We are a group of crop-spraying contractors. Our crews fly their own aircraft and our own workshops pay for the repairs. We need a battery-powered, six-rotor spraying drone for small and steep fields that a tractor can't reach.

1. Volume: 500 aircraft a year.
2. Payload: 10 litres or 10 kg of spray a flight. We fill from a 50 mm nozzle. A full tank must be sprayed out in 5 minutes or less at 3 bar.
3. Flight time: 8 minutes of hover at full load, with a fifth of the charge left.
4. Batteries: two packs that we already own, each six-cell, 22.2 V, 16,000 mAh, 76 x 190 x 65 mm and 2 kg. Crews swap them between flights.
5. Take-off mass: 25 kg at most, the limit of our operating class.
6. Space: it flies from a pad 2.2 m square. For transport one person packs it, without tools, into 1,050 x 950 mm, 600 mm high.
7. Coverage: a swath of at least 3 m from 2 m above the crop.
8. Landing: no damage from a full-load touch-down at 1.5 m/s.
9. Environment: rain, dust, pesticide and liquid fertiliser, and a hose-down every evening.
10. Repair: a bent arm or leg, a motor or a nozzle must each be replaceable alone, with hand tools.
11. Price: 5,000 euros ex works, without packs, charger and handset.

The maker is a regional builder of farm equipment. Its own shop and regular suppliers cover welding, sheet metal, machining, casting, forging, tube work, extrusion, plastics and rubber moulding, forming, printing, coating and electronics assembly.

# The design

**What 10 litres asks of the rotors**

I budget 14.5 kg empty with packs, so 24.5 kg at take-off. Aluminium fittings and a baffled tank push my estimate to about 26.6 kg with leads and hoses, and I size everything for 27 kg: 27 x 9.81 = 265 N, or 44 N a rotor in hover.

Blades and hub sweep 590 mm, and the six discs add up to 1.64 m². Ideal hover power is 265^1.5 / √(2 x 1.225 x 1.64) = 2.15 kW. At 60 % overall efficiency that is 3.6 kW, and four fifths of the packs' 710 Wh lasts 9.5 minutes. Eighteen-inch rotors would need about 1.29 times the power and give 7.4 minutes, which is too short. Twenty-six-inch ones with the same tip gaps would fill the whole 2.2 m pad. So the blades are 23 inch, with the motors on a 1,400 mm circle. The span is 1,990 mm and the tips pass 110 mm apart.

**Getting 1.4 metres of arms into the truck**

Fixed arms would measure 1,478 mm over the pods even with the blades folded, so each arm folds. The hinge stands 337 mm from the centre and 13 mm to one side, and the arm swings back 110 degrees, all six the same way round. Each rotor then lies 423 mm from the centre, and the folded plan is about 930 x 830 mm. An arm only folds fully once its neighbour is half folded, so the crew works round the ring.

Peak thrust of 118 N bends the fold with 118 x 0.363 = 43 N m. A side latch would carry that on one small hook and leave play. Instead, a ribbed collar of glass-filled nylon screws onto an M42 x 2 thread and pulls two 39 mm end faces together, so the collar carries the bending in place of the 5 mm hinge pin. How far the faces open at peak thrust when it is only hand-tight is to be tested. An O-ring brakes the collar against shaking loose. A sprung clip holds the folded arm.

**Arm tubes: price and repair against mass**

The arms are 30 x 1.5 mm wrapped carbon tube with an outer ply of glass. The worst bending is at the outer hub clamp's face: 118 x 0.555 = 65 N m over a section modulus of 912 mm³ gives 72 MPa, under a third of the 250 MPa that I take for such a tube. 6061 tube would be cheaper, but 134 mm² x 3.17 m x 1.1 g/cm³ = 0.47 kg heavier, and the mass limit can't spare that. Our customer's workshops can still saw, drill and slot a new tube from stock, wet and with a dust mask. The glass ply, and epoxy on every cut edge, insulate the tubes from the aluminium that holds them, which wet carbon would corrode.

**A hub that lets go of one arm**

Two laser-cut 2.5 mm plates stand 40 mm apart on twelve milled clamps, two to an arm. To change an arm, the mechanic takes off the canopy, unplugs the arm's power and signal leads, frees the hose if it has one, and undoes one locating screw and two pinch screws. A slot in the tube and the locating screw set the new arm's depth and roll.

Shell and canopy are vacuum-formed ASA. At 500 a year that avoids two large injection moulds. The pod castings run to 3,000 of each a year, enough to pay for dies where milling hollow housings would not suit the price.

**Motors, blades and current**

Each pod holds a direct-drive outrunner of 180 rpm/V on two 688 bearings. Hover takes about 480 W at each shaft at 4,000 rpm, or 1.1 N m, against 1.5 rated. At 55 A it gives 55 x 0.053 = 2.9 N m. At 6,500 rpm a 36 g blade, with its mass about 0.13 m out, pulls 0.036 x 0.13 x 681² = 2.2 kN, so it swings on a steel sleeve held by a class 10.9 M5 bolt between yoke and cap.

The packs run in series at 44.4 V. Six motors at 55 A would draw 330 A, and the battery plugs bear 300 A for 10 s. The maker therefore sets a throttle ceiling of 270 A in every flight controller before the first flight. It leaves about 118 x (45/55)^(2/3) = 103 N a rotor, 2.3 times the weight in all.

**Tank and spray line**

The tank is rotomoulded HDPE with a 3 mm wall. Blow moulding is faster, but two tanks a working day don't need that speed, and the rotomould is the cheaper tool. A deep fold of the roof stands across the tank as a baffle. The brass inserts sit in blind seats, so they pierce no wetted wall. The filler is bored 64 mm, which takes the 50 mm nozzle inside its strainer.

A rigid boom as wide as the outer nozzles would be over 1.4 m long and would not fit the truck. Four nozzles hang on drop rods under the side and rear rotors instead, and fold with the arms. Their tips are about 190 mm above the ground, and a silicone coupling lets a struck rod give. Four 015 tips pass about 0.59 L/min each at 3 bar, so 10 litres takes 4.2 minutes. The bought diaphragm pump is rated at 5 L/min.

**Legs that spring**

A full-load touch-down at 1.5 m/s brings ½ x 27 x 1.5² = 30 J. Four 18 x 1.5 mm legs splay 20 degrees and bend under it. At 500 MPa each carries 148 N m, and with a stiffness of 191 N m² the four store about 4 x 148² x 0.402 / (6 x 191) = 31 J, which leaves no reserve. They are 7075, which stores about three times the energy of 6061 before it takes a set. The tank hangs between them on four M6 bolts.

**Leads, hoses and weather**

Power and signal leads run inside the arms, with slack in the outer tube for the fold. Battery leads leave the hub's floor through glands, and pump and flow meter plug into sealed sockets there. Foam seals the canopy, and the speed controllers are potted on finned pod covers. A 12 mm hose feeds the pump, and 8 mm hoses run under the four arms that spray. The compass stands on a 66 mm mast, away from the battery leads.

**Order of assembly**

Clamps, leg sockets, shell and the packs' link fuse go on the lower plate, then the power board and the upper plate. Legs and skids follow, then the arms, built aside with their pods. The tank comes next with pump and battery plate already on it, then rods, avionics and canopy. Packs, propellers and hoses go on last.

**Check against the brief**

- Payload: the tank holds an estimated 10.6 litres; to be tested by filling.
- Spraying out: 4.2 minutes by the tips' rating; to be tested with all hoses fitted.
- Hover: 9.5 minutes estimated; to be tested.
- Packs: met in size, open in current and plugs. Both fit the tray, and lift out to the rear once their plugs are pulled and two straps undone. That settles their size only: the buyer still has to tell us whether they can give 270 A, 17 times their capacity, and take our 150 A plugs.
- Take-off mass: missed, at about 26.6 kg. Within the 25 kg class the crew can fill only about 8.4 litres. The carbon tubes, at their higher price, are still not enough: with them and 0.07 kg of fuses counted, at least 26.6 - 25 = 1.6 kg more has to be found in the other parts and proved on the scales. The lower hub plate has to stay aluminium, because it draws the heat from the pump regulator and the power module.
- Pad: met, 1,990 mm.
- Folded: met, about 930 x 830 mm and 535 mm high, without tools. One person can lift the 26.6 - 10 - 4 = 12.6 kg that remain without spray and packs.
- Swath: to be tested. The tips stand about 357 and 714 mm either side of the centre line, so the middle gap is twice the outer ones.
- Landing: not shown. The legs' 31 J doesn't cover the weight's further sinking or an uneven touch-down, so stronger legs or sprung skids have to be worked out first, then tested by drop.
- Weather and chemicals: to be tested.
- Repair: met. Arm, leg, motor and nozzle each come off with hand tools; a leg comes out downward after its skid, with five cross screws to undo in all, and cable ties to cut on the rear legs.
- Price: not costed, so it stays open until parts and labour are added up against the 5,000 euros.

Two hazards remain. A single fuse sized for the motors' normal load would drop the aircraft if it blew at full throttle. So each arm has its own 80 A fuse, soldered to the power board and well above the 55 A peak, and a short in one arm stops one rotor; a landing with one rotor out has to be tested. The link between the packs has a slow 250 A fuse under the hub's floor, which bears 270 A for the seconds of full throttle. It is there for a dead short, and if it blows in flight the aircraft falls. There is no stop button either: the radio disarms the motors, and pulling a battery plug is the only isolator. Neither hazard is closed: the fuse's melting curve has to be checked against 270 A, and an isolator within reach clear of the blades has to be added, which the model lacks. If the radio link is lost, the flight controller lands the aircraft and stops the rotors by itself, so that nobody reaches under turning blades. The maker sets this on every aircraft, and tries it with the propellers off.

The model that follows doesn't have the lighter parts, the stronger legs or sprung skids, or the isolator yet, and they hold up its release.

design.py (build123d, millimetres) builds the pieces and their assembly, and ends with product, the parts list, where each made piece names the folder of its shop programs. Its other words: bodies: what moves as one, the first standing still; joins: how the copies of a body hold; joints: a tree, each at 0 in the pose drawn; stops: copies that meet at the end of a range; cables: drawn only; order: each copy with the way it comes from, and how far; show: about six seconds of the product at work; limbs: a latch, tab or flap that bends as part of its piece; yearly: how many are made in a year; spec: the ratings, loads, sizes and flows of such a product; drives: what moves each axis; tools: tool points with their payload; balances: it walks, flies, swims or balances. Part 1 of 4:

FILE: design.py
"""Ten-litre crop-spraying hexacopter. +x is the right arm, +y is forward, the skids stand on z = 0."""

import math
from collections import namedtuple
from functools import cache

from build123d import *


# Layout. Arm 1 is the front right one and the others follow anticlockwise, so arm 6 points along +x.
ARMS = range(1, 7)
SPRAY_ARMS = (3, 4, 5, 6)
ARM_Z, ROTOR_R = 430, 700
ROTOR_ANGLE = {1: 20, 2: 316, 3: 150, 4: 341, 5: 147, 6: 239}  # where each rotor's blades point, from +x
TUBE_D, TUBE_WALL = 30, 1.5
CLEAR = {3: 3.4, 4: 4.5, 5: 5.5, 6: 6.6}  # ISO 273 clearance holes
PITCH = {3: 0.5, 4: 0.7, 5: 0.8, 6: 1}

# Hub
HUB_QUARTER = [(160, 26), (127, 50), (107, 85), (102.5, 125.5), (57.5, 151.5), (28, 158)]
HUB_CORNER_R = 12
SHELL_Z, SHELL_RIM_Z, SHELL_T, SHELL_DRAFT, SHELL_EDGE_R = 402, 454, 2, 3, 5
CANOPY_Z, CANOPY_TOP_Z, CANOPY_DOME_R, CANOPY_T, CANOPY_EDGE_R = 451, 490, 250, 2, 4
LOBE_Z, LOBE_W, LOBE_BLEND_R, STATUS_NOTCH_W = 434, 124, 12, 20  # the canopy's skirt dips in an arc between each two arms
SPINE_HALF, SPINE_H = [(28, -112), (60, -40), (52, 50), (20, 114)], 7  # raised back of the canopy
PLATE_T, PLATE_INSET, ACCESS_D = 2.5, 7.5, 172
MODULE_WINDOW_Y, MODULE_WINDOW_D = 124, 40
CLAMP_X, CLAMP_W, CLAMP_H, CLAMP_T, CLAMP_SCREW_Y, CLAMP_SLIT, CLAMP_CORNER = (102, 140), 48, 40, 10, 19.5, 3, 1.5
CLAMP_BORE, CLAMP_LEAD_IN, CLOSE_HOLE_D = TUBE_D + 0.2, 0.8, 3.2  # the close holes keep an arm's two clamps in line
LOWER_TOP, UPPER_Z = ARM_Z - CLAMP_H / 2, ARM_Z + CLAMP_H / 2
LOWER_Z, UPPER_TOP = LOWER_TOP - PLATE_T, UPPER_Z + PLATE_T
DIMPLE_H, DIMPLE_D, DIMPLE_FLARE, PORT_PAD_D = LOWER_Z - SHELL_Z - SHELL_T, 9, 5, 20  # both covers are dimpled down to the plates
SHELL_SEAT_Z, CANOPY_SEAT_Z = LOWER_Z - SHELL_T, UPPER_TOP + CANOPY_T
RIM_SEAL_INSET, RIM_SEAL_W, RIM_SEAL_T = 1, 5, 3  # foam, which the shell's rim squeezes by a third
SEAL_HOLE_D, SEAL_D, SEAL_X = 36, 41, 159.8
PORT_X, GLAND_Y, SOCKET_Y, PORT_D, PORT_PITCH, PORT_THREAD_L = 13, -80, 84, 12, 1.5, 8  # sealed ways through the hub's floor
GLANDS, PANEL_SOCKETS = ([(x, y) for x in (-PORT_X, PORT_X)] for y in (GLAND_Y, SOCKET_Y))
STATUS_Z, STATUS_HOLE_D = 440, 12

# Boards and avionics
BOARD_R, BOARD_T, BOARD_Z = 64, 2, LOWER_TOP + 8
BOARD_TOP = BOARD_Z + BOARD_T
PILLARS, PILLAR_H, PILLAR_STUD = [(x, y) for x in (-44, 44) for y in (-25, 25)], 40, 6
DECK_HALF, DECK_Z = [(15, -90), (15, -38), (50, -33), (50, 33), (15, 38)], BOARD_TOP + PILLAR_H  # it leaves the arms' plugs free
DECK_TOP = DECK_Z + PLATE_T
XT60_R, XT60_PITCH, XT60_HOLE = 55, 7.2, 4.5
XT30_AT, XT30_PITCH, XT30_HOLE = [(0, 4), (0, 22)], 5, 2.7
TERMINALS, TERMINAL_W, TERMINAL_H, TERMINAL_THREAD = [(x, -22) for x in (-PORT_X, PORT_X)], 13, 10.5, 9  # minus and plus, each in line with its gland
TERMINAL_PITCH, TERMINAL_HOLE = 2.54, 1.6
ARM_FUSE_R, ARM_FUSE, LINK_FUSE = 43, (6, 16, 5), (90, 30, 22)  # each arm's fuse lies inboard of its socket; the packs' link has a larger one
REGULATOR_Y, MODULE_Y, RECEIVER_Y = 126, -128, -68
CONTROLLER, SIGNAL_PITCH, SIGNAL_Z = (56, 72, 15), 16, DECK_TOP + 7
MAST_Y, MAST_H, MAST_D, MAST_STUD_D, MAST_STUD_L = 133, 66, 8, 10, 10

# Arm, measured along it from the hub's axis
TUBE_START, FOLD_X, FOLD_Y, FOLD_ANGLE = 94, 337, 13, 110
FORK_START, FORK_SLEEVE_D, FORK_SEAT_X, FORK_BOLT_X = 278, 36, 318, 287
FLANGE_X, FLANGE_T, FLANGE_D = 303, 4, 50
LOCK_D, LOCK_PITCH, LOCK_START, LOCK_END = 42, 2, 311, 326
KNUCKLE_D, LUG_R, LUG_ROOT_R, TONGUE_H, HINGE_PIN_D, HINGE_PIN_L = 39, 6.5, 4.2, 10, 5, 24
THROAT_D, THROAT_MOUTH_D, THROAT_FLARE_L = 17.5, 19, 1.3  # it passes the arm's XT60 plug, and flares at the fold
STOP_SLOT_W, LOCATING_HOLE_D, POD_LOCATING_X = 3.2, 3.1, -60  # they set the arm's depth and roll, and the pod upright
LUG_PLAY, REBATE_Y = 0.1, 2
LUG_ROOM = round(LUG_R * math.tan(math.radians(FOLD_ANGLE / 2)), 2)
TONGUE_HEAD_X, TONGUE_SEAT_X, TONGUE_END, TONGUE_SLEEVE_D, CROSS_PIN_X, CROSS_PIN_D = 352, 353, 380, 34, 368, 4
SOCKET_D = TUBE_D + 0.2  # bond line round the tube
LOCK_RING_X, LOCK_RING_BORE, LOCK_RING_CORD, LOCK_GROOVE_W = 348.7, 36, 2, 2.6  # the O-ring that brakes the collar
COLLAR_START, COLLAR_RING_END, COLLAR_END, COLLAR_D, COLLAR_RIBS = 308, 338, 385, 52, 12
COLLAR_MOUTH_D, COLLAR_LEAD_IN = 46, 30  # a cone that lifts the collar over the tongue's head
COLLAR_MINOR_D, RING_LEAD_IN, RING_LEAD_IN_L = 40.2, 15, 1.5  # the thread's crests pass the O-ring, and a taper behind them leads it into the bore
# In flight the stowing clip lies along the inner tube, its mouth toward the hub. To take the folded arm it swings round on an upright screw
CLIP_X, CLIP_Y, CLIP_W, CLIP_T, CLIP_TAPER, CLIP_MOUTH, CLIP_LIP_X = 275, 34.5, 11, 3, 1.4, 28, 16
CLIP_EYE_R, CLIP_CHEEK_T, HOLDER_T, HOLDER_FOOT_W, HOLDER_FOOT_T, MOULD_DRAFT = 5.5, 2.2, 4, 12, 5, 0.6
HOSE_D, MAIN_HOSE_D = 8, 12
HOSE_CLIP_W, HOSE_CLIP_T, HOSE_CLIP_TIGHT, HOSE_CLIP_X = 18, 1.6, 0.7, (211, 512)
HOSE_DROP = TUBE_D / 2 + 1 + HOSE_D / 2

# Pod, from the rotor's axis at the height of the arm's axis
POD_R, POD_TOP, POD_RIM, POD_WALL, POD_DECK, CAST_DRAFT, SHUT_OFF_LEAN = 39, 20, -10, 2.5, 3, 2, 8
CRADLE_STOP, CRADLE_END, CRADLE_R, CRADLE_GAP, CRADLE_EAR, CRADLE_EAR_T = -42, -76, 18, 0.5, 25, 5
CRADLE_SCREW_X, CRADLE_SCREW_Y, CRADLE_BOSS_D, CRADLE_BOSS_H, CRADLE_ROOT_R = (-69, -51), 18, 8, 10, 0.8  # the clamp's screws stand close beside the tube, on bosses
CRADLE_SCREWS = [(x, s * CRADLE_SCREW_Y) for x in CRADLE_SCREW_X for s in (-1, 1)]
POD_BOSS_D, BUSH_Z, BUSH_BORE = 9, 1.5, 9
COVER_T, COVER_SCREWS = 3, [(x, y) for x in (-23, 23) for y in (-23, 23)]
COVER_Z, DRAIN_X = POD_RIM - COVER_T, 34  # rain that comes in past the motor leaves by the drain
FINS, FIN_H = [(-21, -16, 16), (-13, -19, 29), (-4.5, -19, 32), (4.5, -19, 32), (13, -19, 29), (21, -16, 16)], 3  # y, from x, to x
LENS_X, LENS_L, LENS_W, LENS_H, LENS_T = -28.5, 32, 13, 6, 1.6
MOTOR_SCREWS, BELL_SCREW_Y, PHASE_X = [(x, y) for x in (-11.3, 11.3) for y in (-11.3, 11.3)], 10, 19  # four M3 on a 32 circle
MOTOR_H, BELL_D, STATOR_D, SHAFT_D, BEARING_Z = 33, 73, 62, 8, (1, 19)
PIVOT_X, YOKE_R, YOKE_W, YOKE_T, BLOCK_W, ROOT_T, ROOT_R, WASHER_T, CAP_T = 22, 10, 32, 7, 18, 7, 11, 1.6, 4
# A blade swings on a steel sleeve, which its bolt clamps between yoke and cap; a wave washer sets the friction
PIVOT_D, PIVOT_SLEEVE_D, WAVE_GAP, NUT_POCKET_D, NUT_POCKET_H = 5, 8, 0.8, 14, 3.5
PIVOT_SLEEVE_L = ROOT_T + 2 * WASHER_T + WAVE_GAP
YOKE_H = YOKE_T + PIVOT_SLEEVE_L
BLADE_SWING, BLADE_STOWED = 99, 85  # until its root meets the yoke; laid beside its twin
BLADE = [(12, 20, 0, 7, 0), (28, 22, 2, 6.5, 0), (48, 34, 13, 5.5, -3), (75, 52, 19, 5, -8), (110, 54, 16, 4.4, -8), (160, 46, 12, 3.6, -5),
         (210, 36, 9.5, 2.8, -2), (250, 26, 8, 2, -1), (273, 13, 7, 1.2, -3)]  # 23 x 8.8 inch: from the pivot, chord, pitch angle, thickness, sweep

# Drop rod, down from its pad under the pod
ROD_LEAN, ROD_D, ROD_WALL, ROD_TOP, ROD_L = 3.5, 12, 1.5, -48, 138
MOUNT_FLANGE_D, MOUNT_FLANGE_T, MOUNT_D, MOUNT_L, MOUNT_SPIGOT, MOUNT_BORE, MOUNT_SCREW_Y, MOUNT_PORT_Z = 34, 3, 16.5, 30, 14, 7, 13, -21
MOUNT_BOSS_D, MOUNT_BOSS_L, G18_D, G18_PITCH, G18_L = 15, 14, 9.73, 0.907, 7  # ISO 228 G1/8, for the hose's fitting
COUPLING_D, COUPLING_BORE, COUPLING_L, EAR_CLAMP_D = 16, 10, 32, 15.4
BARB_L, BARB_H, BARB_NECK_L, SPIGOT_NECK_D = 4, 0.7, 9, 11.2  # each ear clamp closes behind a barb
EAR_CLAMP_Z = MOUNT_SPIGOT - BARB_L - BARB_NECK_L / 2
ROD_PITCH, ROD_THREAD_L, NOZZLE_SOCKET_L, NOZZLE_SEAL_T, NOZZLE_SEAL_SQUEEZE = 1, 16, 14, 1.5, 0.3  # the nozzle screws onto M12 x 1, against a flat seal
NOZZLE_Z = ROD_TOP - ROD_L + NOZZLE_SOCKET_L

# Landing gear
LEG_D, LEG_WALL, LEG_L, LEG_SEAT_D, SOCKET_SEAT_D, LEG_SPLAY, LEG_Y = 18, 1.5, 402, 18.2, 18.1, 20, 55
SKID_X, SKID_Z, SKID_L, SKID_WALL = 236, 12.5, 494, 1
FOOT_D, FOOT_L, FOOT_END = 25, 56, 4
TEE_D, TEE_RUN, TEE_BRANCH, TEE_SEAT, TEE_SCREW = 24, 42, 46, 12, 32
BARREL_D, BARREL_L, BARREL_SCREW = 25, 30, 18
SOCKET_FLANGE_D, SOCKET_FLANGE_T, SOCKET_SCREWS = 46, 5.5, [(x, y) for x in (-12, 12) for y in (-12, 12)]
LUG_T, LUG_W = 8, 22

# Tank. Its upper body is a faceted core, rounded all over, that flares out to the belt line. Rows: z, half width, rear y, front y, rear corner, front corner
TANK_CORE = [(163, 118, -153, 208, 60, 84), (177, 155, -160, 228, 80, 112), (240, 132, -146, 222, 69, 93)]
TANK_R, TANK_WALL, REAR_CORNER_SLOPE, FRONT_CORNER_SLOPE = 10, 3, 0.6, 1.5
BELT_Z, TANK_TOP = TANK_CORE[1][0], TANK_CORE[-1][0] + TANK_R
# The round belly hangs under the flare. Rows: y, half width at the belt line, z of the keel
BELLY = [(-158, 58, 130), (-125, 88, 120), (-90, 113, 118), (-55, 137, 118), (-20, 150, 116), (15, 151, 111),
         (50, 141, 106), (85, 124, 104), (120, 104, 108), (150, 83, 119), (178, 60, 137), (202, 34, 162)]
BELLY_FULLNESS, BELLY_BLEND_R = 2.4, 9  # a fullness of 2 is an ellipse
TANK_FLOOR, FLOOR_REAR, FLOOR_FRONT, BACK_SLOPE, FLOOR_BLEND_R = 125, -130, -44, 47, 16  # the pump's flat, and the sloping back behind it
SNOUT_CORE = [(235, 76, 102, 216, 20, 44), (268, 60, 110, 208, 16, 32)]  # it carries the filler
# A deep fold of the roof stands across the tank as a baffle; the liquid passes under and beside it, and rain leaves it by a drain
BAFFLE_Y, BAFFLE_R, BAFFLE_DRAIN_D = 22, 4, 8
BAFFLE_HALF, BAFFLE_T = [(72, 150), (103, 168), (106, 255)], (3, 16)  # its core: x and z, and the thickness at foot and top
SUMP_Y, SUMP_Z, SNOUT_TOP = 85, 104, SNOUT_CORE[-1][0] + TANK_R
EAR_X, EAR_Z, EAR_TOP, EAR_HOLE, EAR_W = 137, 167, 202, 12, 36
# Both necks are moulded with the tank, with a coarse thread; the caps' threads are shallow enough to strip off their cores
FILLER_Y, FILLER_D, FILLER_BORE, FILLER_H, FILLER_THREAD = 158, 76, 64, 22, 0.9
OUTLET_D, OUTLET_BORE, OUTLET_H, OUTLET_THREAD = 32, 22, 20, 0.75
NECK_PITCH, NECK_TURNS, NECK_THREAD_DROP, THREAD_W, THREAD_FLANK, THREAD_GAP, CREST_GAP = 5, 1.5, 11, 2.6, 30, 0.4, 0.15
STRAINER_D, STRAINER_RIM, STRAINER_SEAT = 66.4, 0.8, 1  # its rim lies in the neck, under the gasket
GASKET_T, GASKET_SQUEEZE, LID_T, LID_WALL, LID_DEPTH, LID_DRAFT = 2, 0.3, 3, 2.4, 17, 1
INSERT_D, INSERT_L, INSERT_PROUD, INSERT_FLOAT = 8, 7, 3, 1.5  # the plates' slots let each insert lie that far off
INSERT_SHOULDER, RADAR_SHOULDER = (11, INSERT_PROUD), (9, 0.8)  # across, high
# The inserts are pressed hot into blind moulded seats, so that no wetted wall is pierced; their knurl stands 0.2 beyond INSERT_D
SEAT_D, SEAT_L = INSERT_D - 0.04, INSERT_L + 1
TRAY_INSERTS = [(x, y) for x in (-86, 86) for y in (-100, 60)]
PUMP_Y, PUMP_INSERT_X, PUMP_INSERT_Y = -88, 35, 29
PUMP_INSERTS = [(x, PUMP_Y + y) for x in (-PUMP_INSERT_X, PUMP_INSERT_X) for y in (-PUMP_INSERT_Y, PUMP_INSERT_Y)]
SPARE_INSERTS = [(x, z) for x in (-32, 32) for z in (137, 161)]  # for a radar, on the sloping back

# Battery, pump and meter
PACK_W, PACK_L, PACK_H, PACK_Y = 76, 190, 65, -20
TRAY_W, TRAY_L, TRAY_T, TRAY_LIP, TRAY_CORNER_R, TRAY_Z = 196, PACK_L + 2, 1.5, 14, 5, TANK_TOP + INSERT_PROUD  # its lips stop the packs
PAD_L, PAD_W, PAD_T, PAD_PITCH = 140, 12, 2, 168
PACK_Z = TRAY_Z + TRAY_T + PAD_T
STRAP_W, STRAP_T, STRAP_PITCH = 25, 1.5, 90
# The pump hangs between two deep, slotted brackets, its motor aft and its head forward; the flow meter is screwed into the head's inlet
BRACKET_T, BRACKET_TOP, BRACKET_DEPTH, BRACKET_FLANGE = 2, TANK_FLOOR - INSERT_PROUD, 62, 22
BRACKET_L, BRACKET_SIDE_L, BRACKET_CORNER_R, BRACKET_SLOT_W, BRACKET_SLOT_L, BRACKET_SLOT_Z, BRACKET_SLOT_PITCH = 78, 64, 5, 5, 20, -20, 26
PUMP_W, PUMP_L, PUMP_Z, PUMP_BORE, PUMP_COVER_T, HEAD_L = 44, 66, 83, 33, 3, 24
PUMP_FEET = [(y, -8) for y in (-13, 13)]  # y and z of the tapped holes in each side
HEAD_SCREWS, HEAD_FACE, PUMP_PORT_Y = [(x, z) for x in (-16, 16) for z in (-16, 16)], PUMP_L / 2 + HEAD_L, PUMP_L / 2 + HEAD_L / 2
DELIVERY_X, DELIVERY_DIP, METER_X, METER_PORT_Y, PORT_THREAD_IN = -35, 38, 62, 36, 7

SUB = Mode.SUBTRACT
UP, DOWN = (Align.CENTER, Align.CENTER, Align.MIN), (Align.CENTER, Align.CENTER, Align.MAX)


def tan(degrees):
    return math.tan(math.radians(degrees))


def polar(r, degrees):
    return r * math.cos(math.radians(degrees)), r * math.sin(math.radians(degrees))


def round_hub(points):
    """Points given beside arm 6, repeated at all six arms."""
    return [tuple(Vector(x, y).rotate(Axis.Z, 60 * k))[:2] for k in range(6) for x, y in points]


def leg_x(z):
    return SKID_X - (z - SKID_Z) * tan(LEG_SPLAY)


def leg_run(z):
    """How far up a leg, from the skid's axis, the height z lies."""
    return (z - SKID_Z) / math.cos(math.radians(LEG_SPLAY))


SOCKET_SHOULDER = leg_run(LOWER_Z) - TEE_SEAT - LEG_L
LEG_CORNERS = [(side, y) for side in (1, -1) for y in (-LEG_Y, LEG_Y)]

# Features that many pieces share

Bore = namedtuple("Bore", "at along d depth tap tap_depth ream", defaults=(0, 0, 0))


def tapped(at, along, size, depth):
    return Bore(at, along, size - PITCH[size], depth + 3 * PITCH[size], size, depth)


def drill(bores):
    """Cuts drilled, reamed and tapped holes, each with the drill's point."""
    drills = []
    for b in bores:
        r = (b.ream or b.d) / 2
        mouth = [(b.tap / 2, 0), (b.tap / 2, b.tap_depth), (r, b.tap_depth)] if b.tap else [(r, 0)]
        with BuildPart() as hole:
            spin([(0, 0), *mouth, (r, b.depth), (0, b.depth + (0.3 * b.d if b.d <= 25 else 0))])
        drills.append(Plane(b.at, z_dir=b.along) * hole.part)
    if drills:
        add(drills, mode=SUB)


def spin(profile, mode=Mode.ADD, at=(0, 0, 0)):
    """Revolves (radius, z) points about an upright axis; a third number rounds that corner."""
    with BuildSketch(Plane(at, x_dir=(1, 0, 0), z_dir=(0, -1, 0))) as half:
        Polygon(*[p[:2] for p in profile], align=None)
        for p in profile:
            if len(p) == 3:
                fillet(half.vertices().sort_by_distance(p[:2])[0], p[2])
    revolve(half.sketch, Axis(at, (0, 0, 1)), mode=mode)


def ring(outer_d, bore, z0, z1, mode=Mode.ADD):
    spin([(bore / 2, z0), (outer_d / 2, z0), (outer_d / 2, z1), (bore / 2, z1)], mode)


def block(x, y, z, mode=Mode.ADD):
    """A box between the given pairs of coordinates."""
    with Locations((min(x), min(y), min(z))):
        Box(*(abs(b - a) for a, b in (x, y, z)), align=Align.MIN, mode=mode)


def peg(at, along, d, length, mode=Mode.ADD):
    with Locations(Plane(at, z_dir=along)):
        Cylinder(d / 2, length, align=UP, mode=mode)


def plan(points, inset, z, radius=0):
    """An anticlockwise outline, set in by inset, at height z, with rounded corners."""
    corners = []
    for a, b, c in zip(points[-1:] + points[:-1], points, points[1:] + points[:1]):
        u, v = (Vector(b) - Vector(a)).normalized(), (Vector(c) - Vector(b)).normalized()
        inward = Vector(-u.Y - v.Y, u.X + v.X) / (1 + u.dot(v))
        corners.append((Vector(b) + inward * inset, 1 if u.cross(v).Z > 0 else -1))
    with BuildSketch(Plane.XY.offset(z)) as outline:
        Polygon(*[at for at, _ in corners], align=None)
        for at, convex in corners if radius else ():
            fillet(outline.vertices().sort_by_distance(at)[0], radius - convex * inset)
    return outline.sketch


def tapered(sketch, height, degrees):
    """A prism on a level sketch that narrows by a draft angle as it rises, or as it falls if height is negative."""
    face = sketch.face()
    with BuildPart() as p:
        extrude(face if face.normal_at().Z * height > 0 else -face, abs(height), taper=degrees)
    return p.part


def dimple(at, z, way, wall, d=DIMPLE_D, span=0):
    """Dents a formed cover, whose outside is at z, inward along way; wall gives the dent's other side. A span makes it oblong."""
    flare = DIMPLE_FLARE / DIMPLE_H
    floor = d + 2 * wall * math.tan(math.atan(1 / flare) / 2)
    with BuildSketch(Plane.XY.offset(z + way * (wall - 1))) as mouth:
        with Locations(at):
            across = floor + 2 * (DIMPLE_H + 1) * flare
            SlotCenterToCenter(span, across) if span else Circle(across / 2)
    add(tapered(mouth.sketch, way * (DIMPLE_H + 1), math.degrees(math.atan(flare))), mode=SUB)


def insert_slots(points):
    """Short slots that point at the middle of a pattern of the tank's inserts, which shrinks unevenly from tank to tank."""
    middle = sum(map(Vector, points), Vector()) / len(points)
    with BuildSketch(mode=Mode.PRIVATE) as s:
        for x, y in points:
            with Locations((x, y)):
                SlotCenterToCenter(2 * INSERT_FLOAT, CLEAR[4], rotation=math.degrees(math.atan2(y - middle.Y, x - middle.X)))
    return s.sketch


def both_sides(half):
    return half + [(-x, y) for x, y in reversed(half)]


HUB_PLAN = both_sides([(x, -y) for x, y in reversed(HUB_QUARTER)] + HUB_QUARTER)


# Hub

STOP_SCREWS, SHELL_SCREWS = (round_hub([(x, 0)]) for x in CLAMP_X)
PORT_HOLE_D = PORT_D + 0.3
CLAMP_SCREWS = round_hub([(x, y) for x in CLAMP_X for y in (-CLAMP_SCREW_Y, CLAMP_SCREW_Y)])
LEG_TOPS = [(side * leg_x(LOWER_Z), y) for side, y in LEG_CORNERS]
LEG_SCREWS = [(x + u, y + v) for x, y in LEG_TOPS for u, v in SOCKET_SCREWS]
SHELL_HOLES = [
    *[Bore((x, y, SHELL_SEAT_Z), (0, 0, 1), CLEAR[3], 4) for x, y in SHELL_SCREWS],
    *[Bore((x, y, SHELL_SEAT_Z), (0, 0, 1), PORT_HOLE_D, 4) for x, y in GLANDS + PANEL_SOCKETS],
    *[Bore((x, y, SHELL_Z), (0, 0, 1), SOCKET_FLANGE_D - 1, 3) for x, y in LEG_TOPS],
    *[Bore((*polar(SEAL_X + 1, 60 * k), ARM_Z), (*polar(-1, 60 * k), 0), SEAL_HOLE_D, 8) for k in range(6)],
    Bore((0, -HUB_QUARTER[-1][1], STATUS_Z), (0, 1, 0), STATUS_HOLE_D, 5)]
BRIM_Z = CANOPY_SEAT_Z + DIMPLE_H
CANOPY_HOLES = [*[Bore((x, y, CANOPY_SEAT_Z), (0, 0, -1), CLEAR[3], 4) for x, y in SHELL_SCREWS], Bore((0, MAST_Y, BRIM_Z), (0, 0, -1), MAST_STUD_D + 0.3, 4)]


@cache
def shell_body(wall, past=0):
    """The tub, less a wall all round; past carries it on beyond the rim. It is drawn as it stands on its tool, and turned over."""
    with BuildPart() as p:
        add(tapered(plan(HUB_PLAN, wall - past * tan(SHELL_DRAFT), SHELL_Z - past, HUB_CORNER_R), SHELL_RIM_Z - SHELL_Z - wall + past, SHELL_DRAFT))
        fillet(p.faces().sort_by(Axis.Z)[-1].edges(), SHELL_EDGE_R - wall)
        mirror(about=Plane.XY.offset((SHELL_Z + SHELL_RIM_Z) / 2), mode=Mode.REPLACE)
        for at in SHELL_SCREWS:
            dimple(at, SHELL_Z, 1, wall)
        for y in (GLAND_Y, SOCKET_Y):
            dimple((0, y), SHELL_Z, 1, wall, PORT_PAD_D, 2 * PORT_X)
    return p.part


def make_hub_shell():
    with BuildPart() as p:
        add(shell_body(0))
        add(shell_body(SHELL_T, 1), mode=SUB)
        drill(SHELL_HOLES)
    return p.part


def skirt_plan(wall, z):
    """The outline of the canopy's skirt at height z, a wall in from its outside."""
    return plan(HUB_PLAN, wall - CANOPY_T - 0.5 - (CANOPY_Z - z) * tan(SHELL_DRAFT), z, HUB_CORNER_R)


def skirt_lobe():
    """The skirt's lower edge from one arm to the next, seen from outside: level over the arms, and an arc between them."""
    half = LOBE_W / 2
    with BuildLine() as edge:
        Line((-LOBE_W, CANOPY_Z), (-half, CANOPY_Z))
        ThreePointArc((-half, CANOPY_Z), (0, LOBE_Z), (half, CANOPY_Z))
        Line((half, CANOPY_Z), (LOBE_W, CANOPY_Z))
        fillet(edge.vertices().sort_by(Axis.X)[1:3], LOBE_BLEND_R)
    return edge.line


@cache
def canopy_body(wall, past=0):
    """The canopy as a solid, less a wall all round: a skirt that laps over the shell, a dome, and a raised back."""
    base = BRIM_Z - 3

    def dome(r, mode):
        with BuildPart() as cap:
            with Locations((0, 0, CANOPY_TOP_Z - CANOPY_DOME_R)):
                Sphere(r, rotation=(0, 90, 0))
            split(bisect_by=Plane.XY.offset(base))
        add(cap.part, mode=mode)

    with BuildPart() as spine:
        add(tapered(plan(both_sides(SPINE_HALF), wall * 1.15 - 8, base, 26), CANOPY_TOP_Z + SPINE_H + 1 - base, 28))
        dome(CANOPY_DOME_R + SPINE_H - wall, Mode.INTERSECT)
    with BuildPart() as p:
        add(tapered(skirt_plan(wall, LOBE_Z - past), BRIM_Z - wall - LOBE_Z + past, SHELL_DRAFT))
        fillet(p.faces().sort_by(Axis.Z)[-1].edges(), CANOPY_EDGE_R - wall)
        dome(CANOPY_DOME_R - wall, Mode.ADD)
        add(spine.part)
        for at in SHELL_SCREWS:
            dimple(at, BRIM_Z, -1, wall)
    return p.part


def make_canopy():
    reach = 2 * HUB_QUARTER[0][0]
    with BuildPart() as scrap:
        with BuildSketch(Plane.XZ):
            with BuildLine():
                add(skirt_lobe())
                Polyline((LOBE_W, CANOPY_Z), (LOBE_W, SHELL_Z), (-LOBE_W, SHELL_Z), (-LOBE_W, CANOPY_Z))
            make_face()
        extrude(amount=reach, dir=(0, -1, 0))
        extrude(plan([(0, -1), polar(reach, 239.9), polar(reach, 300.1)], -1, SHELL_Z), CANOPY_TOP_Z - SHELL_Z, mode=Mode.INTERSECT)
    with BuildPart() as p:
        add(canopy_body(0, 1))
        add(canopy_body(CANOPY_T, 2), mode=SUB)
        for k in ARMS:
            add(Rot(0, 0, 60 * k) * scrap.part, mode=SUB)
        with BuildSketch(Plane.XZ):
            with Locations((0, STATUS_Z - STATUS_NOTCH_W / 2)):
                SlotCenterToCenter(STATUS_NOTCH_W, STATUS_NOTCH_W, rotation=90)
        extrude(amount=reach, mode=SUB)
        drill(CANOPY_HOLES)
    return p.part


def hub_plate(screws, windows):
    with BuildPart() as p:
        extrude(plan(HUB_PLAN, PLATE_INSET, 0, HUB_CORNER_R), PLATE_T)
        with Locations(*screws):
            Cylinder(CLEAR[3] / 2, PLATE_T, align=UP, mode=SUB)
        for at, d in windows:
            with Locations(at):
                Cylinder(d / 2, PLATE_T, align=UP, mode=SUB)
    return p.part


def make_lower_plate():
    holes = [*[(at, CLOSE_HOLE_D) for at in CLAMP_SCREWS], *[(at, PORT_HOLE_D) for at in GLANDS + PANEL_SOCKETS]]
    return hub_plate(STOP_SCREWS + SHELL_SCREWS + LEG_SCREWS + PILLARS, holes)


def make_upper_plate():
    windows = [((0, 0), ACCESS_D), *[((0, side * MODULE_WINDOW_Y), MODULE_WINDOW_D) for side in (1, -1)]]
    return hub_plate(CLAMP_SCREWS + STOP_SCREWS + SHELL_SCREWS + LEG_SCREWS, windows)  # the last let a key down to the leg sockets' screws


def make_controller_deck():
    with BuildPart() as p:
        extrude(plan(both_sides(DECK_HALF), 0, 0, 6), PLATE_T)
        with Locations(*PILLARS):
            Cylinder(CLEAR[3] / 2, PLATE_T, align=UP, mode=SUB)
    return p.part


CLAMP_WALL = (CLAMP_H - CLAMP_BORE) / 2
ARM_CLAMP_HOLES = [  # the clamp lies flat: x across the arm, y up
    Bore((CLAMP_SCREW_Y, CLAMP_H / 2, 0), (0, -1, 0), CLEAR[3], CLAMP_H / 2 - 1),
    tapped((CLAMP_SCREW_Y, -CLAMP_H / 2, 0), (0, 1, 0), 3, CLAMP_H / 2 - 0.5),
    *[tapped((-CLAMP_SCREW_Y, s * CLAMP_H / 2, 0), (0, -s, 0), 3, 8) for s in (1, -1)],
    *[tapped((0, s * CLAMP_H / 2, 0), (0, -s, 0), 3, CLAMP_WALL + 1.5) for s in (1, -1)]]


def make_arm_clamp(holes=ARM_CLAMP_HOLES):
    with BuildPart() as p:
        with BuildSketch() as s:
            Rectangle(CLAMP_W, CLAMP_H)
            fillet(s.vertices(), CLAMP_CORNER)
            Circle(CLAMP_BORE / 2, mode=SUB)
            Rectangle(CLAMP_W, CLAMP_SLIT, align=(Align.MIN, Align.CENTER), mode=SUB)
        extrude(amount=CLAMP_T / 2, both=True)
        with Locations((0, 0, CLAMP_T / 2)):
            Cone(CLAMP_BORE / 2 - CLAMP_LEAD_IN, CLAMP_BORE / 2 + CLAMP_LEAD_IN, 2 * CLAMP_LEAD_IN, align=DOWN, mode=SUB)
        drill(holes)
    return p.part


def make_arm_seal():
    grip, neck = TUBE_D / 2 - 0.4, SEAL_HOLE_D / 2 + 0.25  # squeezed by a sixth between tube and shell
    with BuildPart() as p:
        spin([(grip, -5), (neck - 1, -5), (neck, -3.5), (neck, 0), (SEAL_D / 2, 0), (SEAL_D / 2, 2), (grip + 1.5, 5), (grip, 5)])
    return p.part


BOARD_PLAN = [polar(BOARD_R / math.cos(math.pi / 12), 15 + 30 * k) for k in range(12)]
XT60_PINS = round_hub([(XT60_R, s * XT60_PITCH / 2) for s in (-1, 1)])
XT30_PINS = [(x + s * XT30_PITCH / 2, y) for x, y in XT30_AT for s in (-1, 1)]
TERMINAL_LEGS = [(u * TERMINAL_PITCH, v * TERMINAL_PITCH) for u in range(-2, 3) for v in range(-2, 3)]


def make_power_board():
    with BuildPart() as p:
        with BuildSketch():
            Polygon(*BOARD_PLAN, align=None)
            for points, d in ((PILLARS, 3.2), (XT60_PINS, XT60_HOLE), (XT30_PINS, XT30_HOLE),
                              ([(x + u, y + v) for x, y in TERMINALS for u, v in TERMINAL_LEGS], TERMINAL_HOLE)):
                with Locations(*points):
                    Circle(d / 2, mode=SUB)
        extrude(amount=BOARD_T)
    return p.part


# Arm. Its pieces lie along their own z; their x is the side that the arm folds to, and their y is up.

def tube(d, wall, length, holes=()):
    with BuildPart() as p:
        ring(d, d - 2 * wall, 0, length)
        drill(holes)
    return p.part


def across(z, d, outer):
    """A hole right through a round piece, along x."""
    return Bore((outer / 2, 0, z), (-1, 0, 0), d, outer + 1)


INNER_TUBE_L, OUTER_TUBE_L = FORK_SEAT_X - TUBE_START, ROTOR_R + CRADLE_STOP - TONGUE_SEAT_X
INNER_TUBE_HOLES = [Bore((0, TUBE_D / 2, CLAMP_X[0] - TUBE_START), (0, -1, 0), 3.2, 4), across(FORK_BOLT_X - TUBE_START, 5.1, TUBE_D)]
OUTER_TUBE_HOLES = [across(CROSS_PIN_X - TONGUE_SEAT_X, CROSS_PIN_D + 0.1, TUBE_D),
                    Bore((0, TUBE_D / 2, ROTOR_R + POD_LOCATING_X - TONGUE_SEAT_X), (0, -1, 0), LOCATING_HOLE_D, 4)]
STOP_SLOT_L = CLAMP_X[0] - TUBE_START + 1.5


def make_inner_tube():
    """The slot under its end runs onto the hub's stop screw, which brings the hole above under the locating screw."""
    with BuildPart() as p:
        add(tube(TUBE_D, TUBE_WALL, INNER_TUBE_L, INNER_TUBE_HOLES))
        with BuildSketch(Plane.XZ):
            SlotOverall(2 * STOP_SLOT_L, STOP_SLOT_W, rotation=90)
        extrude(amount=TUBE_D, mode=SUB)
    return p.part


def make_outer_tube():
    return tube(TUBE_D, TUBE_WALL, OUTER_TUBE_L, OUTER_TUBE_HOLES)


# Turned outlines as (radius, distance along the arm): outside from the sleeve's mouth, and inside from the same mouth
LOCK_ROOT_R = LOCK_D / 2 - 0.75 * LOCK_PITCH
FORK_OUTSIDE = [(FORK_SLEEVE_D / 2 - 1, FORK_START), (FORK_SLEEVE_D / 2, FORK_START + 1), (FORK_SLEEVE_D / 2, FLANGE_X - 3),
                (FLANGE_D / 2, FLANGE_X + 1), (FLANGE_D / 2, FLANGE_X + FLANGE_T), (LOCK_ROOT_R, FLANGE_X + FLANGE_T), (LOCK_ROOT_R, LOCK_START),
                (LOCK_D / 2, LOCK_START), (LOCK_D / 2, LOCK_END - 1.5), (KNUCKLE_D / 2, LOCK_END), (KNUCKLE_D / 2, FOLD_X + LUG_R)]
FORK_INSIDE = [(SOCKET_D / 2 + 0.6, FORK_START), (SOCKET_D / 2, FORK_START + 0.6), (SOCKET_D / 2, FORK_SEAT_X), (TUBE_D / 2 - TUBE_WALL, FORK_SEAT_X),
               (THROAT_D / 2, FORK_SEAT_X + 6), (THROAT_D / 2, FOLD_X - THROAT_FLARE_L), (THROAT_MOUTH_D / 2, FOLD_X), (THROAT_MOUTH_D / 2, FOLD_X + LUG_R)]
TONGUE_OUTSIDE = [(TONGUE_SLEEVE_D / 2 - 0.5, TONGUE_END), (TONGUE_SLEEVE_D / 2, TONGUE_END - 0.5), (TONGUE_SLEEVE_D / 2, TONGUE_HEAD_X),
                  (KNUCKLE_D / 2 - 0.5, TONGUE_HEAD_X), (KNUCKLE_D / 2, TONGUE_HEAD_X - 0.5), (KNUCKLE_D / 2, FOLD_X - LUG_R)]
TONGUE_INSIDE = [(SOCKET_D / 2 + 0.5, TONGUE_END), (SOCKET_D / 2, TONGUE_END - 0.5), (SOCKET_D / 2, TONGUE_SEAT_X), (TUBE_D / 2 - TUBE_WALL, TONGUE_SEAT_X),
                 (THROAT_D / 2, TONGUE_SEAT_X - 5), (THROAT_D / 2, FOLD_X + THROAT_FLARE_L), (THROAT_MOUTH_D / 2, FOLD_X), (THROAT_MOUTH_D / 2, FOLD_X - LUG_R)]
LUG_ROOT_X = FOLD_Y - math.sqrt((LUG_R + LUG_ROOT_R) ** 2 - LUG_ROOT_R ** 2)
FORK_HOLES = [across(FORK_BOLT_X - FOLD_X, 5.1, FORK_SLEEVE_D)]
TONGUE_HOLES = [across(CROSS_PIN_X - FOLD_X, CROSS_PIN_D - 0.2, TONGUE_SLEEVE_D)._replace(ream=CROSS_PIN_D - 0.02)]
FORK_PIN_D, TONGUE_PIN_D = HINGE_PIN_D - 0.02, HINGE_PIN_D + 0.03  # reamed: the pin is tight in the fork and runs in the tongue
LOCK_GROOVE_D, LOCK_GROOVE_Z = LOCK_RING_BORE + 0.2, [LOCK_RING_X - FOLD_X + s * LOCK_GROOVE_W / 2 for s in (-1, 1)]


def knuckle(outside, inside, way, pin_d):
    """Half of a fold, with its end face at z = 0 and the hinge's lug standing out along way."""
    with BuildPart() as p:
        spin([(r, x - FOLD_X) for r, x in outside + inside[::-1]])
        with BuildSketch(Plane.XZ) as scrap:
            with Locations((0, way * LUG_R)):
                Rectangle(2 * KNUCKLE_D, 2 * LUG_R)
            with Locations((FOLD_Y, 0)):
                Circle(LUG_R, mode=SUB)
            fillet(scrap.vertices().sort_by_distance((FOLD_Y - LUG_R, 0))[0], LUG_ROOT_R)
        extrude(amount=KNUCKLE_D, both=True, mode=SUB)
        peg((FOLD_Y, -KNUCKLE_D / 2, 0), (0, 1, 0), pin_d, KNUCKLE_D, SUB)
    return p.part


def make_fold_fork():
    with BuildPart() as p:
        add(knuckle(FORK_OUTSIDE, FORK_INSIDE, 1, FORK_PIN_D))
        block((0, KNUCKLE_D), (-TONGUE_H / 2 - LUG_PLAY, TONGUE_H / 2 + LUG_PLAY), (-LUG_ROOM, 2 * LUG_R), SUB)
        drill(FORK_HOLES)
    return p.part


def make_fold_tongue():
    with BuildPart() as p:
        add(knuckle(TONGUE_OUTSIDE, TONGUE_INSIDE, -1, TONGUE_PIN_D))
        for side in (1, -1):
            with BuildSketch(Plane.XZ.offset(side * TONGUE_H / 2)) as rebate:
                Polygon((REBATE_Y, -2 * LUG_R), (KNUCKLE_D, -2 * LUG_R), (KNUCKLE_D, LUG_ROOM), (REBATE_Y, LUG_ROOM), align=None)
                fillet(rebate.vertices().sort_by_distance((REBATE_Y, LUG_ROOM))[0], LUG_ROOT_R)
            extrude(amount=side * KNUCKLE_D, mode=SUB)
        ring(KNUCKLE_D + 1, LOCK_GROOVE_D, *LOCK_GROOVE_Z, SUB)
        drill(TONGUE_HOLES)
    return p.part


COLLAR_THREAD_L = LOCK_END + 2 - COLLAR_START
RING_TAPER = [(COLLAR_MINOR_D / 2, COLLAR_THREAD_L), (COLLAR_MINOR_D / 2 - RING_LEAD_IN_L * tan(RING_LEAD_IN), COLLAR_THREAD_L + RING_LEAD_IN_L)]


def make_lock_collar(threaded=True):
    """z = 0 is its mouth. The shoulder inside pulls the tongue's head against the fork."""
    ring_end, shoulder, end = (x - COLLAR_START for x in (COLLAR_RING_END, TONGUE_HEAD_X, COLLAR_END))
    r, head, sleeve, lip = COLLAR_D / 2, KNUCKLE_D / 2 + 0.15, TONGUE_SLEEVE_D / 2 + 0.2, TUBE_D / 2 + 0.25
    with BuildPart() as ribs:
        for z, width in ((0, 4), (end, 2.2)):
            with BuildSketch(Plane.XY.offset(z)):
                with Locations((r - 4, 0)):
                    Rectangle(10, width)
        loft(ruled=True)
        spin([(r - 2.6, 0), (r, 0), (r - 0.5, ring_end), (r - 2.4, ring_end + 4), (r - 7.2, end - 3), (r - 7.8, end - 3), (r - 5.2, shoulder)], Mode.INTERSECT)
    with BuildPart() as p:
        spin([(head + 0.4, (COLLAR_MOUTH_D / 2 - head - 0.4) / tan(COLLAR_LEAD_IN)), (COLLAR_MOUTH_D / 2, 0), (r - 1.7, 0), (r - 2.4, ring_end), (r - 3.6, ring_end + 4), (r - 3.9, shoulder + 1), (r - 5.6, shoulder + 5),
              (r - 6.9, end - 1), (r - 7.9, end), (lip, end), (lip + 0.05, end - 3), (sleeve, end - 3), (sleeve + 0.3, shoulder), (head, shoulder)])
        with PolarLocations(0, COLLAR_RIBS):
            add(ribs.part)
        if threaded:
            spin([(0, 0), (LOCK_D / 2, 0), (LOCK_D / 2, COLLAR_THREAD_L), *RING_TAPER, (0, COLLAR_THREAD_L + RING_LEAD_IN_L)], SUB)
    return p.part


# Swung round by CLIP_SWING, the clip's jaws lie on the axis of the folded arm
CLIP_SWING, FOLD_NORMAL = 270 - FOLD_ANGLE, Vector(polar(1, FOLD_ANGLE - 90))
CLIP_ARM = round((Vector(FOLD_X - CLIP_X, FOLD_Y - CLIP_Y).dot(FOLD_NORMAL) + FOLD_Y) / (1 + FOLD_NORMAL.X), 2)
CLIP_PIVOT = Pos(CLIP_X + CLIP_ARM, CLIP_Y)
CLIP_AT = Plane((CLIP_X, CLIP_Y, 0), x_dir=(-1, 0, 0), z_dir=(0, 1, 0)).location
CLIP_HEEL = CLIP_ARM - TONGUE_SLEEVE_D / 2 - CLIP_T - CLIP_TAPER  # from the pivot to the jaws' back, which stops on the holder either way
CLIP_GAP = HOLDER_T + 0.04
CLIP_CHEEK_Y, HOLDER_SEAT = CLIP_GAP / 2 + CLIP_CHEEK_T, FORK_SLEEVE_D / 2 + HOLDER_FOOT_T
CLIP_HOLES = [Bore((-CLIP_ARM, CLIP_CHEEK_Y, 0), (0, -1, 0), CLOSE_HOLE_D, 2 * CLIP_CHEEK_Y + 1)]


def drafted_both_ways(sketch, thickness):
    """A prism on a sketch at z = 0, which is its mould's parting."""
    with BuildPart() as p:
        add(tapered(sketch, thickness / 2, MOULD_DRAFT))
        mirror(about=Plane.XY)
    return p.part


def make_stowing_clip(holes=CLIP_HOLES):
    """Two slim jaws round the folded arm's sleeve, which lies along z and comes in from +x. Behind them two cheeks straddle the holder."""
    r, lip = TONGUE_SLEEVE_D / 2, CLIP_MOUTH / 2
    mouth = math.sqrt(r ** 2 - lip ** 2)
    shoulder = math.sqrt((r + CLIP_T) ** 2 - (mouth + CLIP_TAPER) ** 2)
    with BuildSketch() as s:
        with Locations((-CLIP_TAPER, 0)):
            Circle(r + CLIP_T)
        with Locations((mouth, 0)):
            Rectangle(2 * r, 4 * r, align=(Align.MIN, Align.CENTER), mode=SUB)
        Polygon((mouth, lip), (CLIP_LIP_X, lip + 1.6), (CLIP_LIP_X, lip + 2.8), (mouth, shoulder), align=None)
        with Locations((-r, CLIP_GAP / 2)):
            Rectangle(CLIP_ARM - r + CLIP_EYE_R + 1, CLIP_CHEEK_T, align=(Align.MAX, Align.MIN))
        mirror(about=Plane.XZ)
        Circle(r, mode=SUB)
    with BuildPart() as p:
        add(drafted_both_ways(s.sketch, CLIP_W))
        with BuildSketch(Plane.XZ):
            with Locations((-CLIP_ARM, 0)):
                Rectangle(CLIP_W, 2 * CLIP_W, align=(Align.MAX, Align.CENTER))
                Circle(CLIP_EYE_R, mode=SUB)
        extrude(amount=r, both=True, mode=SUB)
        drill(holes)
    return p.part


def holder_saddle():
    """The fork's sleeve, and the hole for its bolt."""
    with BuildPart() as p:
        Cylinder(FORK_SLEEVE_D / 2, 2 * HOLDER_FOOT_W + 4, rotation=(0, 90, 0))
        with Locations(Plane((0, FORK_SLEEVE_D / 2 - 1, 0), z_dir=(0, 1, 0))):
            Cone(CLEAR[5] / 2 + 0.1, CLEAR[5] / 2, HOLDER_FOOT_T + 1, align=UP)
    return p.part

def make_clip_holder():
    """A foot under the fork's bolt, and a web that reaches over the flange and the collar to the clip's pivot. x runs along the arm, from the bolt."""
    pivot, low, toe = CLIP_PIVOT.position - Vector(FORK_BOLT_X, 0), COLLAR_D / 2 + 1, HOLDER_FOOT_W / 2
    cone = [Vector(x - FORK_BOLT_X - 0.7, r + 0.7) for r, x in FORK_OUTSIDE[2:4]]
    sole = FORK_SLEEVE_D / 2 - 3

    def stop(swing, y):
        return pivot + Vector(0.05 - CLIP_HEEL, y).rotate(Axis.Z, -swing)

    with BuildSketch() as web:
        Polygon(cone[0], cone[1], (COLLAR_START - FORK_BOLT_X, low), (pivot.X + CLIP_EYE_R, low), stop(CLIP_SWING, CLIP_W / 2), stop(CLIP_SWING, 1),
                pivot + Vector(0, CLIP_EYE_R - 0.5), stop(0, -1), stop(0, -CLIP_W / 2), (toe - 0.5, HOLDER_SEAT), (toe - 0.5, cone[0].Y), align=None)
        with Locations(pivot):
            Circle(CLIP_EYE_R + 0.5)
    with BuildPart() as p:
        add(drafted_both_ways(plan([(-toe, sole), (cone[0].X - 0.3, sole), (cone[0].X - 0.3, HOLDER_SEAT), (-toe, HOLDER_SEAT)], 0, 0), HOLDER_FOOT_W))
        add(drafted_both_ways(web.sketch, HOLDER_T))
        add(holder_saddle(), mode=SUB)
        with Locations(pivot):
            Cylinder(CLOSE_HOLE_D / 2, HOLDER_T, mode=SUB)
    return p.part


def make_hose_clip():
    """A ring that is sprung onto the arm, and under it an eye for the hose."""
    grip, eye = TUBE_D / 2 - HOSE_CLIP_TIGHT, HOSE_D / 2
    with BuildSketch() as s:
        for r, y in ((grip, 0), (eye, -HOSE_DROP)):
            with Locations((0, y)):
                Circle(r + HOSE_CLIP_T)
        for r, y, way in ((grip, 0, 1), (eye, -HOSE_DROP, -1)):
            with Locations((0, y)):
                Circle(r, mode=SUB)
            with Locations((0, y + way * r)):
                Rectangle(1.6 * r, 2 * r, mode=SUB)
    with BuildPart() as p:
        add(tapered(s.sketch, HOSE_CLIP_W / 2, 0.6))
        mirror(about=Plane.XY)
    return p.part


# Pod

def drafted(points, z0, z1, degrees, radius=0, mode=Mode.ADD):
    """A prism on the outline at z0 that narrows toward z1."""
    add(tapered(plan(points, 0, z0, radius), z1 - z0, degrees), mode=mode)


def oblong(x0, x1, half):
    return [(x0, -half), (x1, -half), (x1, half), (x0, half)]


def cradle(to_x):
    """Half of the clamp on the arm tube, above its joint face."""
    with BuildPart() as p:
        peg((CRADLE_END - 1, 0, 0), (1, 0, 0), 2 * CRADLE_R, to_x - CRADLE_END + 2)
        drafted(oblong(CRADLE_END, to_x, CRADLE_EAR), CRADLE_GAP, CRADLE_R + 1, CAST_DRAFT, mode=Mode.INTERSECT)
        drafted(oblong(CRADLE_END, CRADLE_STOP - 2, CRADLE_EAR), CRADLE_GAP, CRADLE_GAP + CRADLE_EAR_T, CAST_DRAFT, 4)
        with BuildSketch(Plane.XY.offset(CRADLE_GAP + CRADLE_EAR_T)):
            with Locations(*[(x, 0) for x in CRADLE_SCREW_X]):
                SlotCenterToCenter(2 * CRADLE_SCREW_Y, CRADLE_BOSS_D, rotation=90)
        extrude(amount=CRADLE_BOSS_H - CRADLE_EAR_T, taper=CAST_DRAFT)
        fillet(p.edges().filter_by(lambda edge: edge.is_interior), CRADLE_ROOT_R)
    return p.part


@cache
def pod_room():
    """The inside of the pod base, with the four bosses left standing."""
    deck, r = POD_TOP - POD_DECK, POD_R - POD_WALL
    with BuildPart() as p:
        spin([(0, POD_RIM), (r, POD_RIM), (r - (deck - POD_RIM - 1) * tan(CAST_DRAFT), deck - 1), (r - 2, deck), (0, deck)])
        for x, y in COVER_SCREWS:
            with BuildSketch(Plane((x, y, POD_RIM), x_dir=(x, y, 0), z_dir=(0, 0, 1)), mode=Mode.PRIVATE) as boss:
                Circle(3)
                Rectangle(6, 6, align=(Align.MIN, Align.CENTER))
            add(tapered(boss.sketch, deck - POD_RIM, -0.6), mode=SUB)
    return p.part


@cache
def tube_seat():
    """Past the cradle's end it stops on a slope, on which the die's halves shut."""
    with BuildPart() as p:
        peg((CRADLE_END - 4, 0, 0), (1, 0, 0), TUBE_D, CRADLE_STOP - CRADLE_END + 5)
        drafted(oblong(CRADLE_END - 5, CRADLE_STOP + 0.55, CRADLE_EAR), 0, TUBE_D / 2 + 1, CAST_DRAFT, mode=Mode.INTERSECT)
        split(bisect_by=Plane((CRADLE_END - 3, 0, 0), z_dir=(1, 0, -tan(SHUT_OFF_LEAN))))
    return p.part


POD_HOLES = [*[tapped((x, y, POD_RIM), (0, 0, 1), 3, 8) for x, y in COVER_SCREWS],
             *[tapped((x, y, CRADLE_GAP), (0, 0, 1), 3, CRADLE_BOSS_H + 1) for x, y in CRADLE_SCREWS],
             *[Bore((x, y, POD_TOP), (0, 0, -1), CLEAR[3], 4) for x, y in MOTOR_SCREWS],
             *[Bore((x, 0, POD_TOP), (0, 0, -1), 14, 3.5) for x in (0, PHASE_X)],
             tapped((POD_LOCATING_X, 0, POD_TOP), (0, 0, -1), 3, POD_TOP - TUBE_D / 2 + 1),
             Bore((CRADLE_STOP, 0, BUSH_Z), (1, 0, 0), THROAT_D, 8)]


def make_pod_base(holes=POD_HOLES):
    slope = tan(CAST_DRAFT - 0.5)
    with BuildPart() as p:
        spin([(0, POD_RIM), (POD_R - (CRADLE_GAP - POD_RIM) * slope, POD_RIM), (POD_R, CRADLE_GAP),
              (POD_R - (POD_TOP - CRADLE_GAP) * slope, POD_TOP, 2.5), (0, POD_TOP)])
        add(cradle(-POD_R + 8))
        with Locations((POD_LOCATING_X, 0, POD_TOP)):
            Cone(POD_BOSS_D / 2 + 0.3, POD_BOSS_D / 2, POD_TOP - TUBE_D / 2, align=DOWN)
        add([pod_room(), tube_seat()], mode=SUB)
        drill(holes)
    return p.part


CAP_HOLES = [Bore((x, y, CRADLE_GAP), (0, 0, 1), CLEAR[3], CRADLE_BOSS_H + 1) for x, y in CRADLE_SCREWS]


def make_pod_clamp(holes=CAP_HOLES):
    with BuildPart() as p:
        add(cradle(CRADLE_STOP - 2))
        add(tube_seat(), mode=SUB)
        drill(holes)
    return p.part


ROD_PAD = Pos(0, 0, COVER_Z - FIN_H) * Rot(0, -ROD_LEAN, 0)
COVER_HOLES = [*[Bore((x, y, POD_RIM), (0, 0, -1), CLEAR[3], COVER_T + 1) for x, y in COVER_SCREWS],
               *[tapped(tuple((ROD_PAD * Pos(0, s * MOUNT_SCREW_Y)).position), tuple(Plane(ROD_PAD).z_dir), 3, FIN_H + COVER_T + 1) for s in (1, -1)],
               *[Bore((LENS_X, y, POD_RIM), (0, 0, -1), 6, COVER_T + 1) for y in (-8, 0, 8)],
               Bore((DRAIN_X, 0, POD_RIM), (0, 0, -1), 2.5, COVER_T + 1)]


def make_pod_cover(holes=COVER_HOLES):
    r = POD_R - 0.3
    with BuildPart() as p:
        spin([(0, POD_RIM), (r, POD_RIM), (r - 0.1, POD_RIM - 1), (r - 2, COVER_Z), (0, COVER_Z)])
        for y, x0, x1 in FINS:
            drafted([(x, y + v) for x, v in oblong(x0, x1, 1.5)], COVER_Z, COVER_Z - 2 * FIN_H, 4)
        with Locations(*[(0, s * MOUNT_SCREW_Y, COVER_Z) for s in (1, -1)]):
            Cone(3.2, 3.8, 2 * FIN_H, align=DOWN)
        split(bisect_by=Plane(ROD_PAD))
        drill(holes)
    return p.part


def make_light_lens():
    with BuildPart() as p:
        for wall, mode in ((0, Mode.ADD), (LENS_T, SUB)):
            with BuildPart(mode=mode) as dome:
                with BuildSketch():
                    SlotOverall(LENS_L - 2 * wall, LENS_W - 2 * wall, rotation=90)
                extrude(amount=LENS_H - wall, taper=8)
                fillet(dome.faces().sort_by(Axis.Z)[-1].edges(), 3 - wall)
    return p.part


def yoke_plan():
    with BuildSketch() as s:
        Polygon(*both_sides([(BLOCK_W / 2, -YOKE_W / 2), (PIVOT_X + YOKE_R, -YOKE_R + 1), (PIVOT_X + YOKE_R, YOKE_R - 1),
                             (BLOCK_W / 2, YOKE_W / 2)]), align=None)
        fillet(s.vertices(), YOKE_R)
        with Locations((0, -BELL_SCREW_Y), (0, BELL_SCREW_Y)):
            Circle(CLEAR[4] / 2, mode=SUB)
        Circle(SHAFT_D / 2 + 0.05, mode=SUB)
        with Locations((-PIVOT_X, 0), (PIVOT_X, 0)):
            Circle(PIVOT_D / 2 + 0.05, mode=SUB)
    return s.sketch


def make_propeller_yoke():
    with BuildPart() as p:
        extrude(yoke_plan(), YOKE_H)
        for side in (1, -1):
            block((side * BLOCK_W / 2, side * 2 * PIVOT_X), (-YOKE_W, YOKE_W), (YOKE_T, YOKE_H), SUB)
            peg((side * PIVOT_X, 0, 0), (0, 0, 1), NUT_POCKET_D, NUT_POCKET_H, SUB)
    return p.part


def make_propeller_cap():
    with BuildPart() as p:
        extrude(yoke_plan(), CAP_T)
    return p.part


# Drop rod

MOUNT_HOLES = [Bore((-MOUNT_BOSS_L, 0, MOUNT_PORT_Z), (1, 0, 0), 8.8, G18_L + 3.2, G18_D, G18_L + 1.5)]


def mount_bore():
    with BuildPart() as p:
        spin([(0, -MOUNT_L - MOUNT_SPIGOT), (MOUNT_BORE / 2 + 0.4, -MOUNT_L - MOUNT_SPIGOT), (MOUNT_BORE / 2, -MOUNT_FLANGE_T), (0, -MOUNT_FLANGE_T)])
    return p.part


def make_rod_mount(holes=MOUNT_HOLES):
    end, t, neck = -MOUNT_L - MOUNT_SPIGOT, -MOUNT_FLANGE_T, SPIGOT_NECK_D / 2
    with BuildPart() as p:
        spin([(0, 0), (MOUNT_FLANGE_D / 2, 0), (MOUNT_FLANGE_D / 2 - 0.2, t), (MOUNT_D / 2 + 1, t),
              (MOUNT_D / 2 + 0.2, t - 0.8), (MOUNT_D / 2 - 0.2, -MOUNT_L), (neck, -MOUNT_L - 0.2),
              (neck, end + BARB_L + 0.2), (neck + BARB_H, end + BARB_L), (neck - 0.5, end), (0, end)])
        with Locations(Plane((0, 0, MOUNT_PORT_Z), z_dir=(-1, 0, 0))):
            Cone(MOUNT_BOSS_D / 2 + 0.25, MOUNT_BOSS_D / 2, MOUNT_BOSS_L, align=UP)
            Cone(3.5, 3.75, MOUNT_BOSS_L, align=UP, mode=SUB)
        add(mount_bore(), mode=SUB)
        with Locations((0, -MOUNT_SCREW_Y), (0, MOUNT_SCREW_Y)):
            Cylinder(CLEAR[3] / 2, MOUNT_FLANGE_T, align=DOWN, mode=SUB)
        drill(holes)
    return p.part


def make_rod_coupling():
    return tube(COUPLING_D, (COUPLING_D - COUPLING_BORE) / 2, COUPLING_L)


ROD_NECK_R, ROD_NECK_Z = ROD_D / 2 - BARB_H, (ROD_L - BARB_L, ROD_L - BARB_L - BARB_NECK_L)
ROD_BARB = [(ROD_NECK_R - 0.2, ROD_L), (ROD_D / 2, ROD_L - BARB_L + 0.5)]
ROD_TIP = [(ROD_D / 2 - ROD_PITCH / 2, 0), (ROD_D / 2, ROD_PITCH / 2)]


def make_drop_rod():
    with BuildPart() as p:
        spin([(ROD_D / 2 - ROD_WALL, ROD_L), *ROD_BARB, *ROD_TIP[::-1], (ROD_D / 2 - ROD_WALL, 0)])
        ring(ROD_D + 1, 2 * ROD_NECK_R, *ROD_NECK_Z, SUB)
    return p.part


# Landing gear

LEG_SCREW_RUNS = [leg_run(LOWER_Z) - BARREL_SCREW, leg_run(EAR_TOP) + BARREL_SCREW]
LEG_HOLES = [across(TEE_SCREW - TEE_SEAT, CLEAR[3], LEG_D),
             *[Bore((0, LEG_D / 2, run - TEE_SEAT), (0, -1, 0), 3.2, LEG_D + 1) for run in LEG_SCREW_RUNS]]
SKID_HOLES = [across(SKID_L / 2 + y, CLEAR[3], LEG_D) for y in (-LEG_Y, LEG_Y)]
TEE_BOLTS = [(TEE_D / 2, 0), (TEE_D / 2 - 0.25, TEE_SCREW)]  # radius of the run and of the branch, and the bolt's height
TEE_HOLES = [across(z, CLEAR[3], TEE_D) for _, z in TEE_BOLTS]
BARREL_WAY = Vector(-tan(LEG_SPLAY), 0, 1).normalized()


def make_leg():
    return tube(LEG_D, LEG_WALL, LEG_L, LEG_HOLES)


def make_skid():
    return tube(LEG_D, SKID_WALL, SKID_L, SKID_HOLES)


def tee_cores():
    """The three bores of a tee, each tapered for its core."""
    r, cores = LEG_SEAT_D / 2, []
    for way, start, end in (((0, 1, 0), 0, TEE_RUN / 2), ((0, -1, 0), 0, TEE_RUN / 2), ((0, 0, 1), TEE_SEAT, TEE_BRANCH)):
        with BuildPart(Plane((0, 0, 0), z_dir=way).offset(start)) as core:
            Cone(r, r + (end - start) * tan(0.55), end - start, align=UP)
        cores.append(core.part)
    with BuildPart() as branch:
        add(cores[2])
        Cone(r - LEG_WALL - 0.1, r - LEG_WALL, TEE_SEAT, align=UP)
        add(cores[:2], mode=SUB)
    return [*cores[:2], branch.part]


def make_skid_tee(holes=TEE_HOLES):
    with BuildPart() as p:
        Cylinder(TEE_D / 2, TEE_RUN, rotation=(90, 0, 0))
        Cylinder(TEE_D / 2 - 0.25, TEE_BRANCH, align=UP)
        chamfer(p.edges().filter_by(GeomType.CIRCLE).filter_by(lambda e: e.length > 3 * TEE_D), 0.8)
        add(tee_cores(), mode=SUB)
        drill(holes)
    return p.part
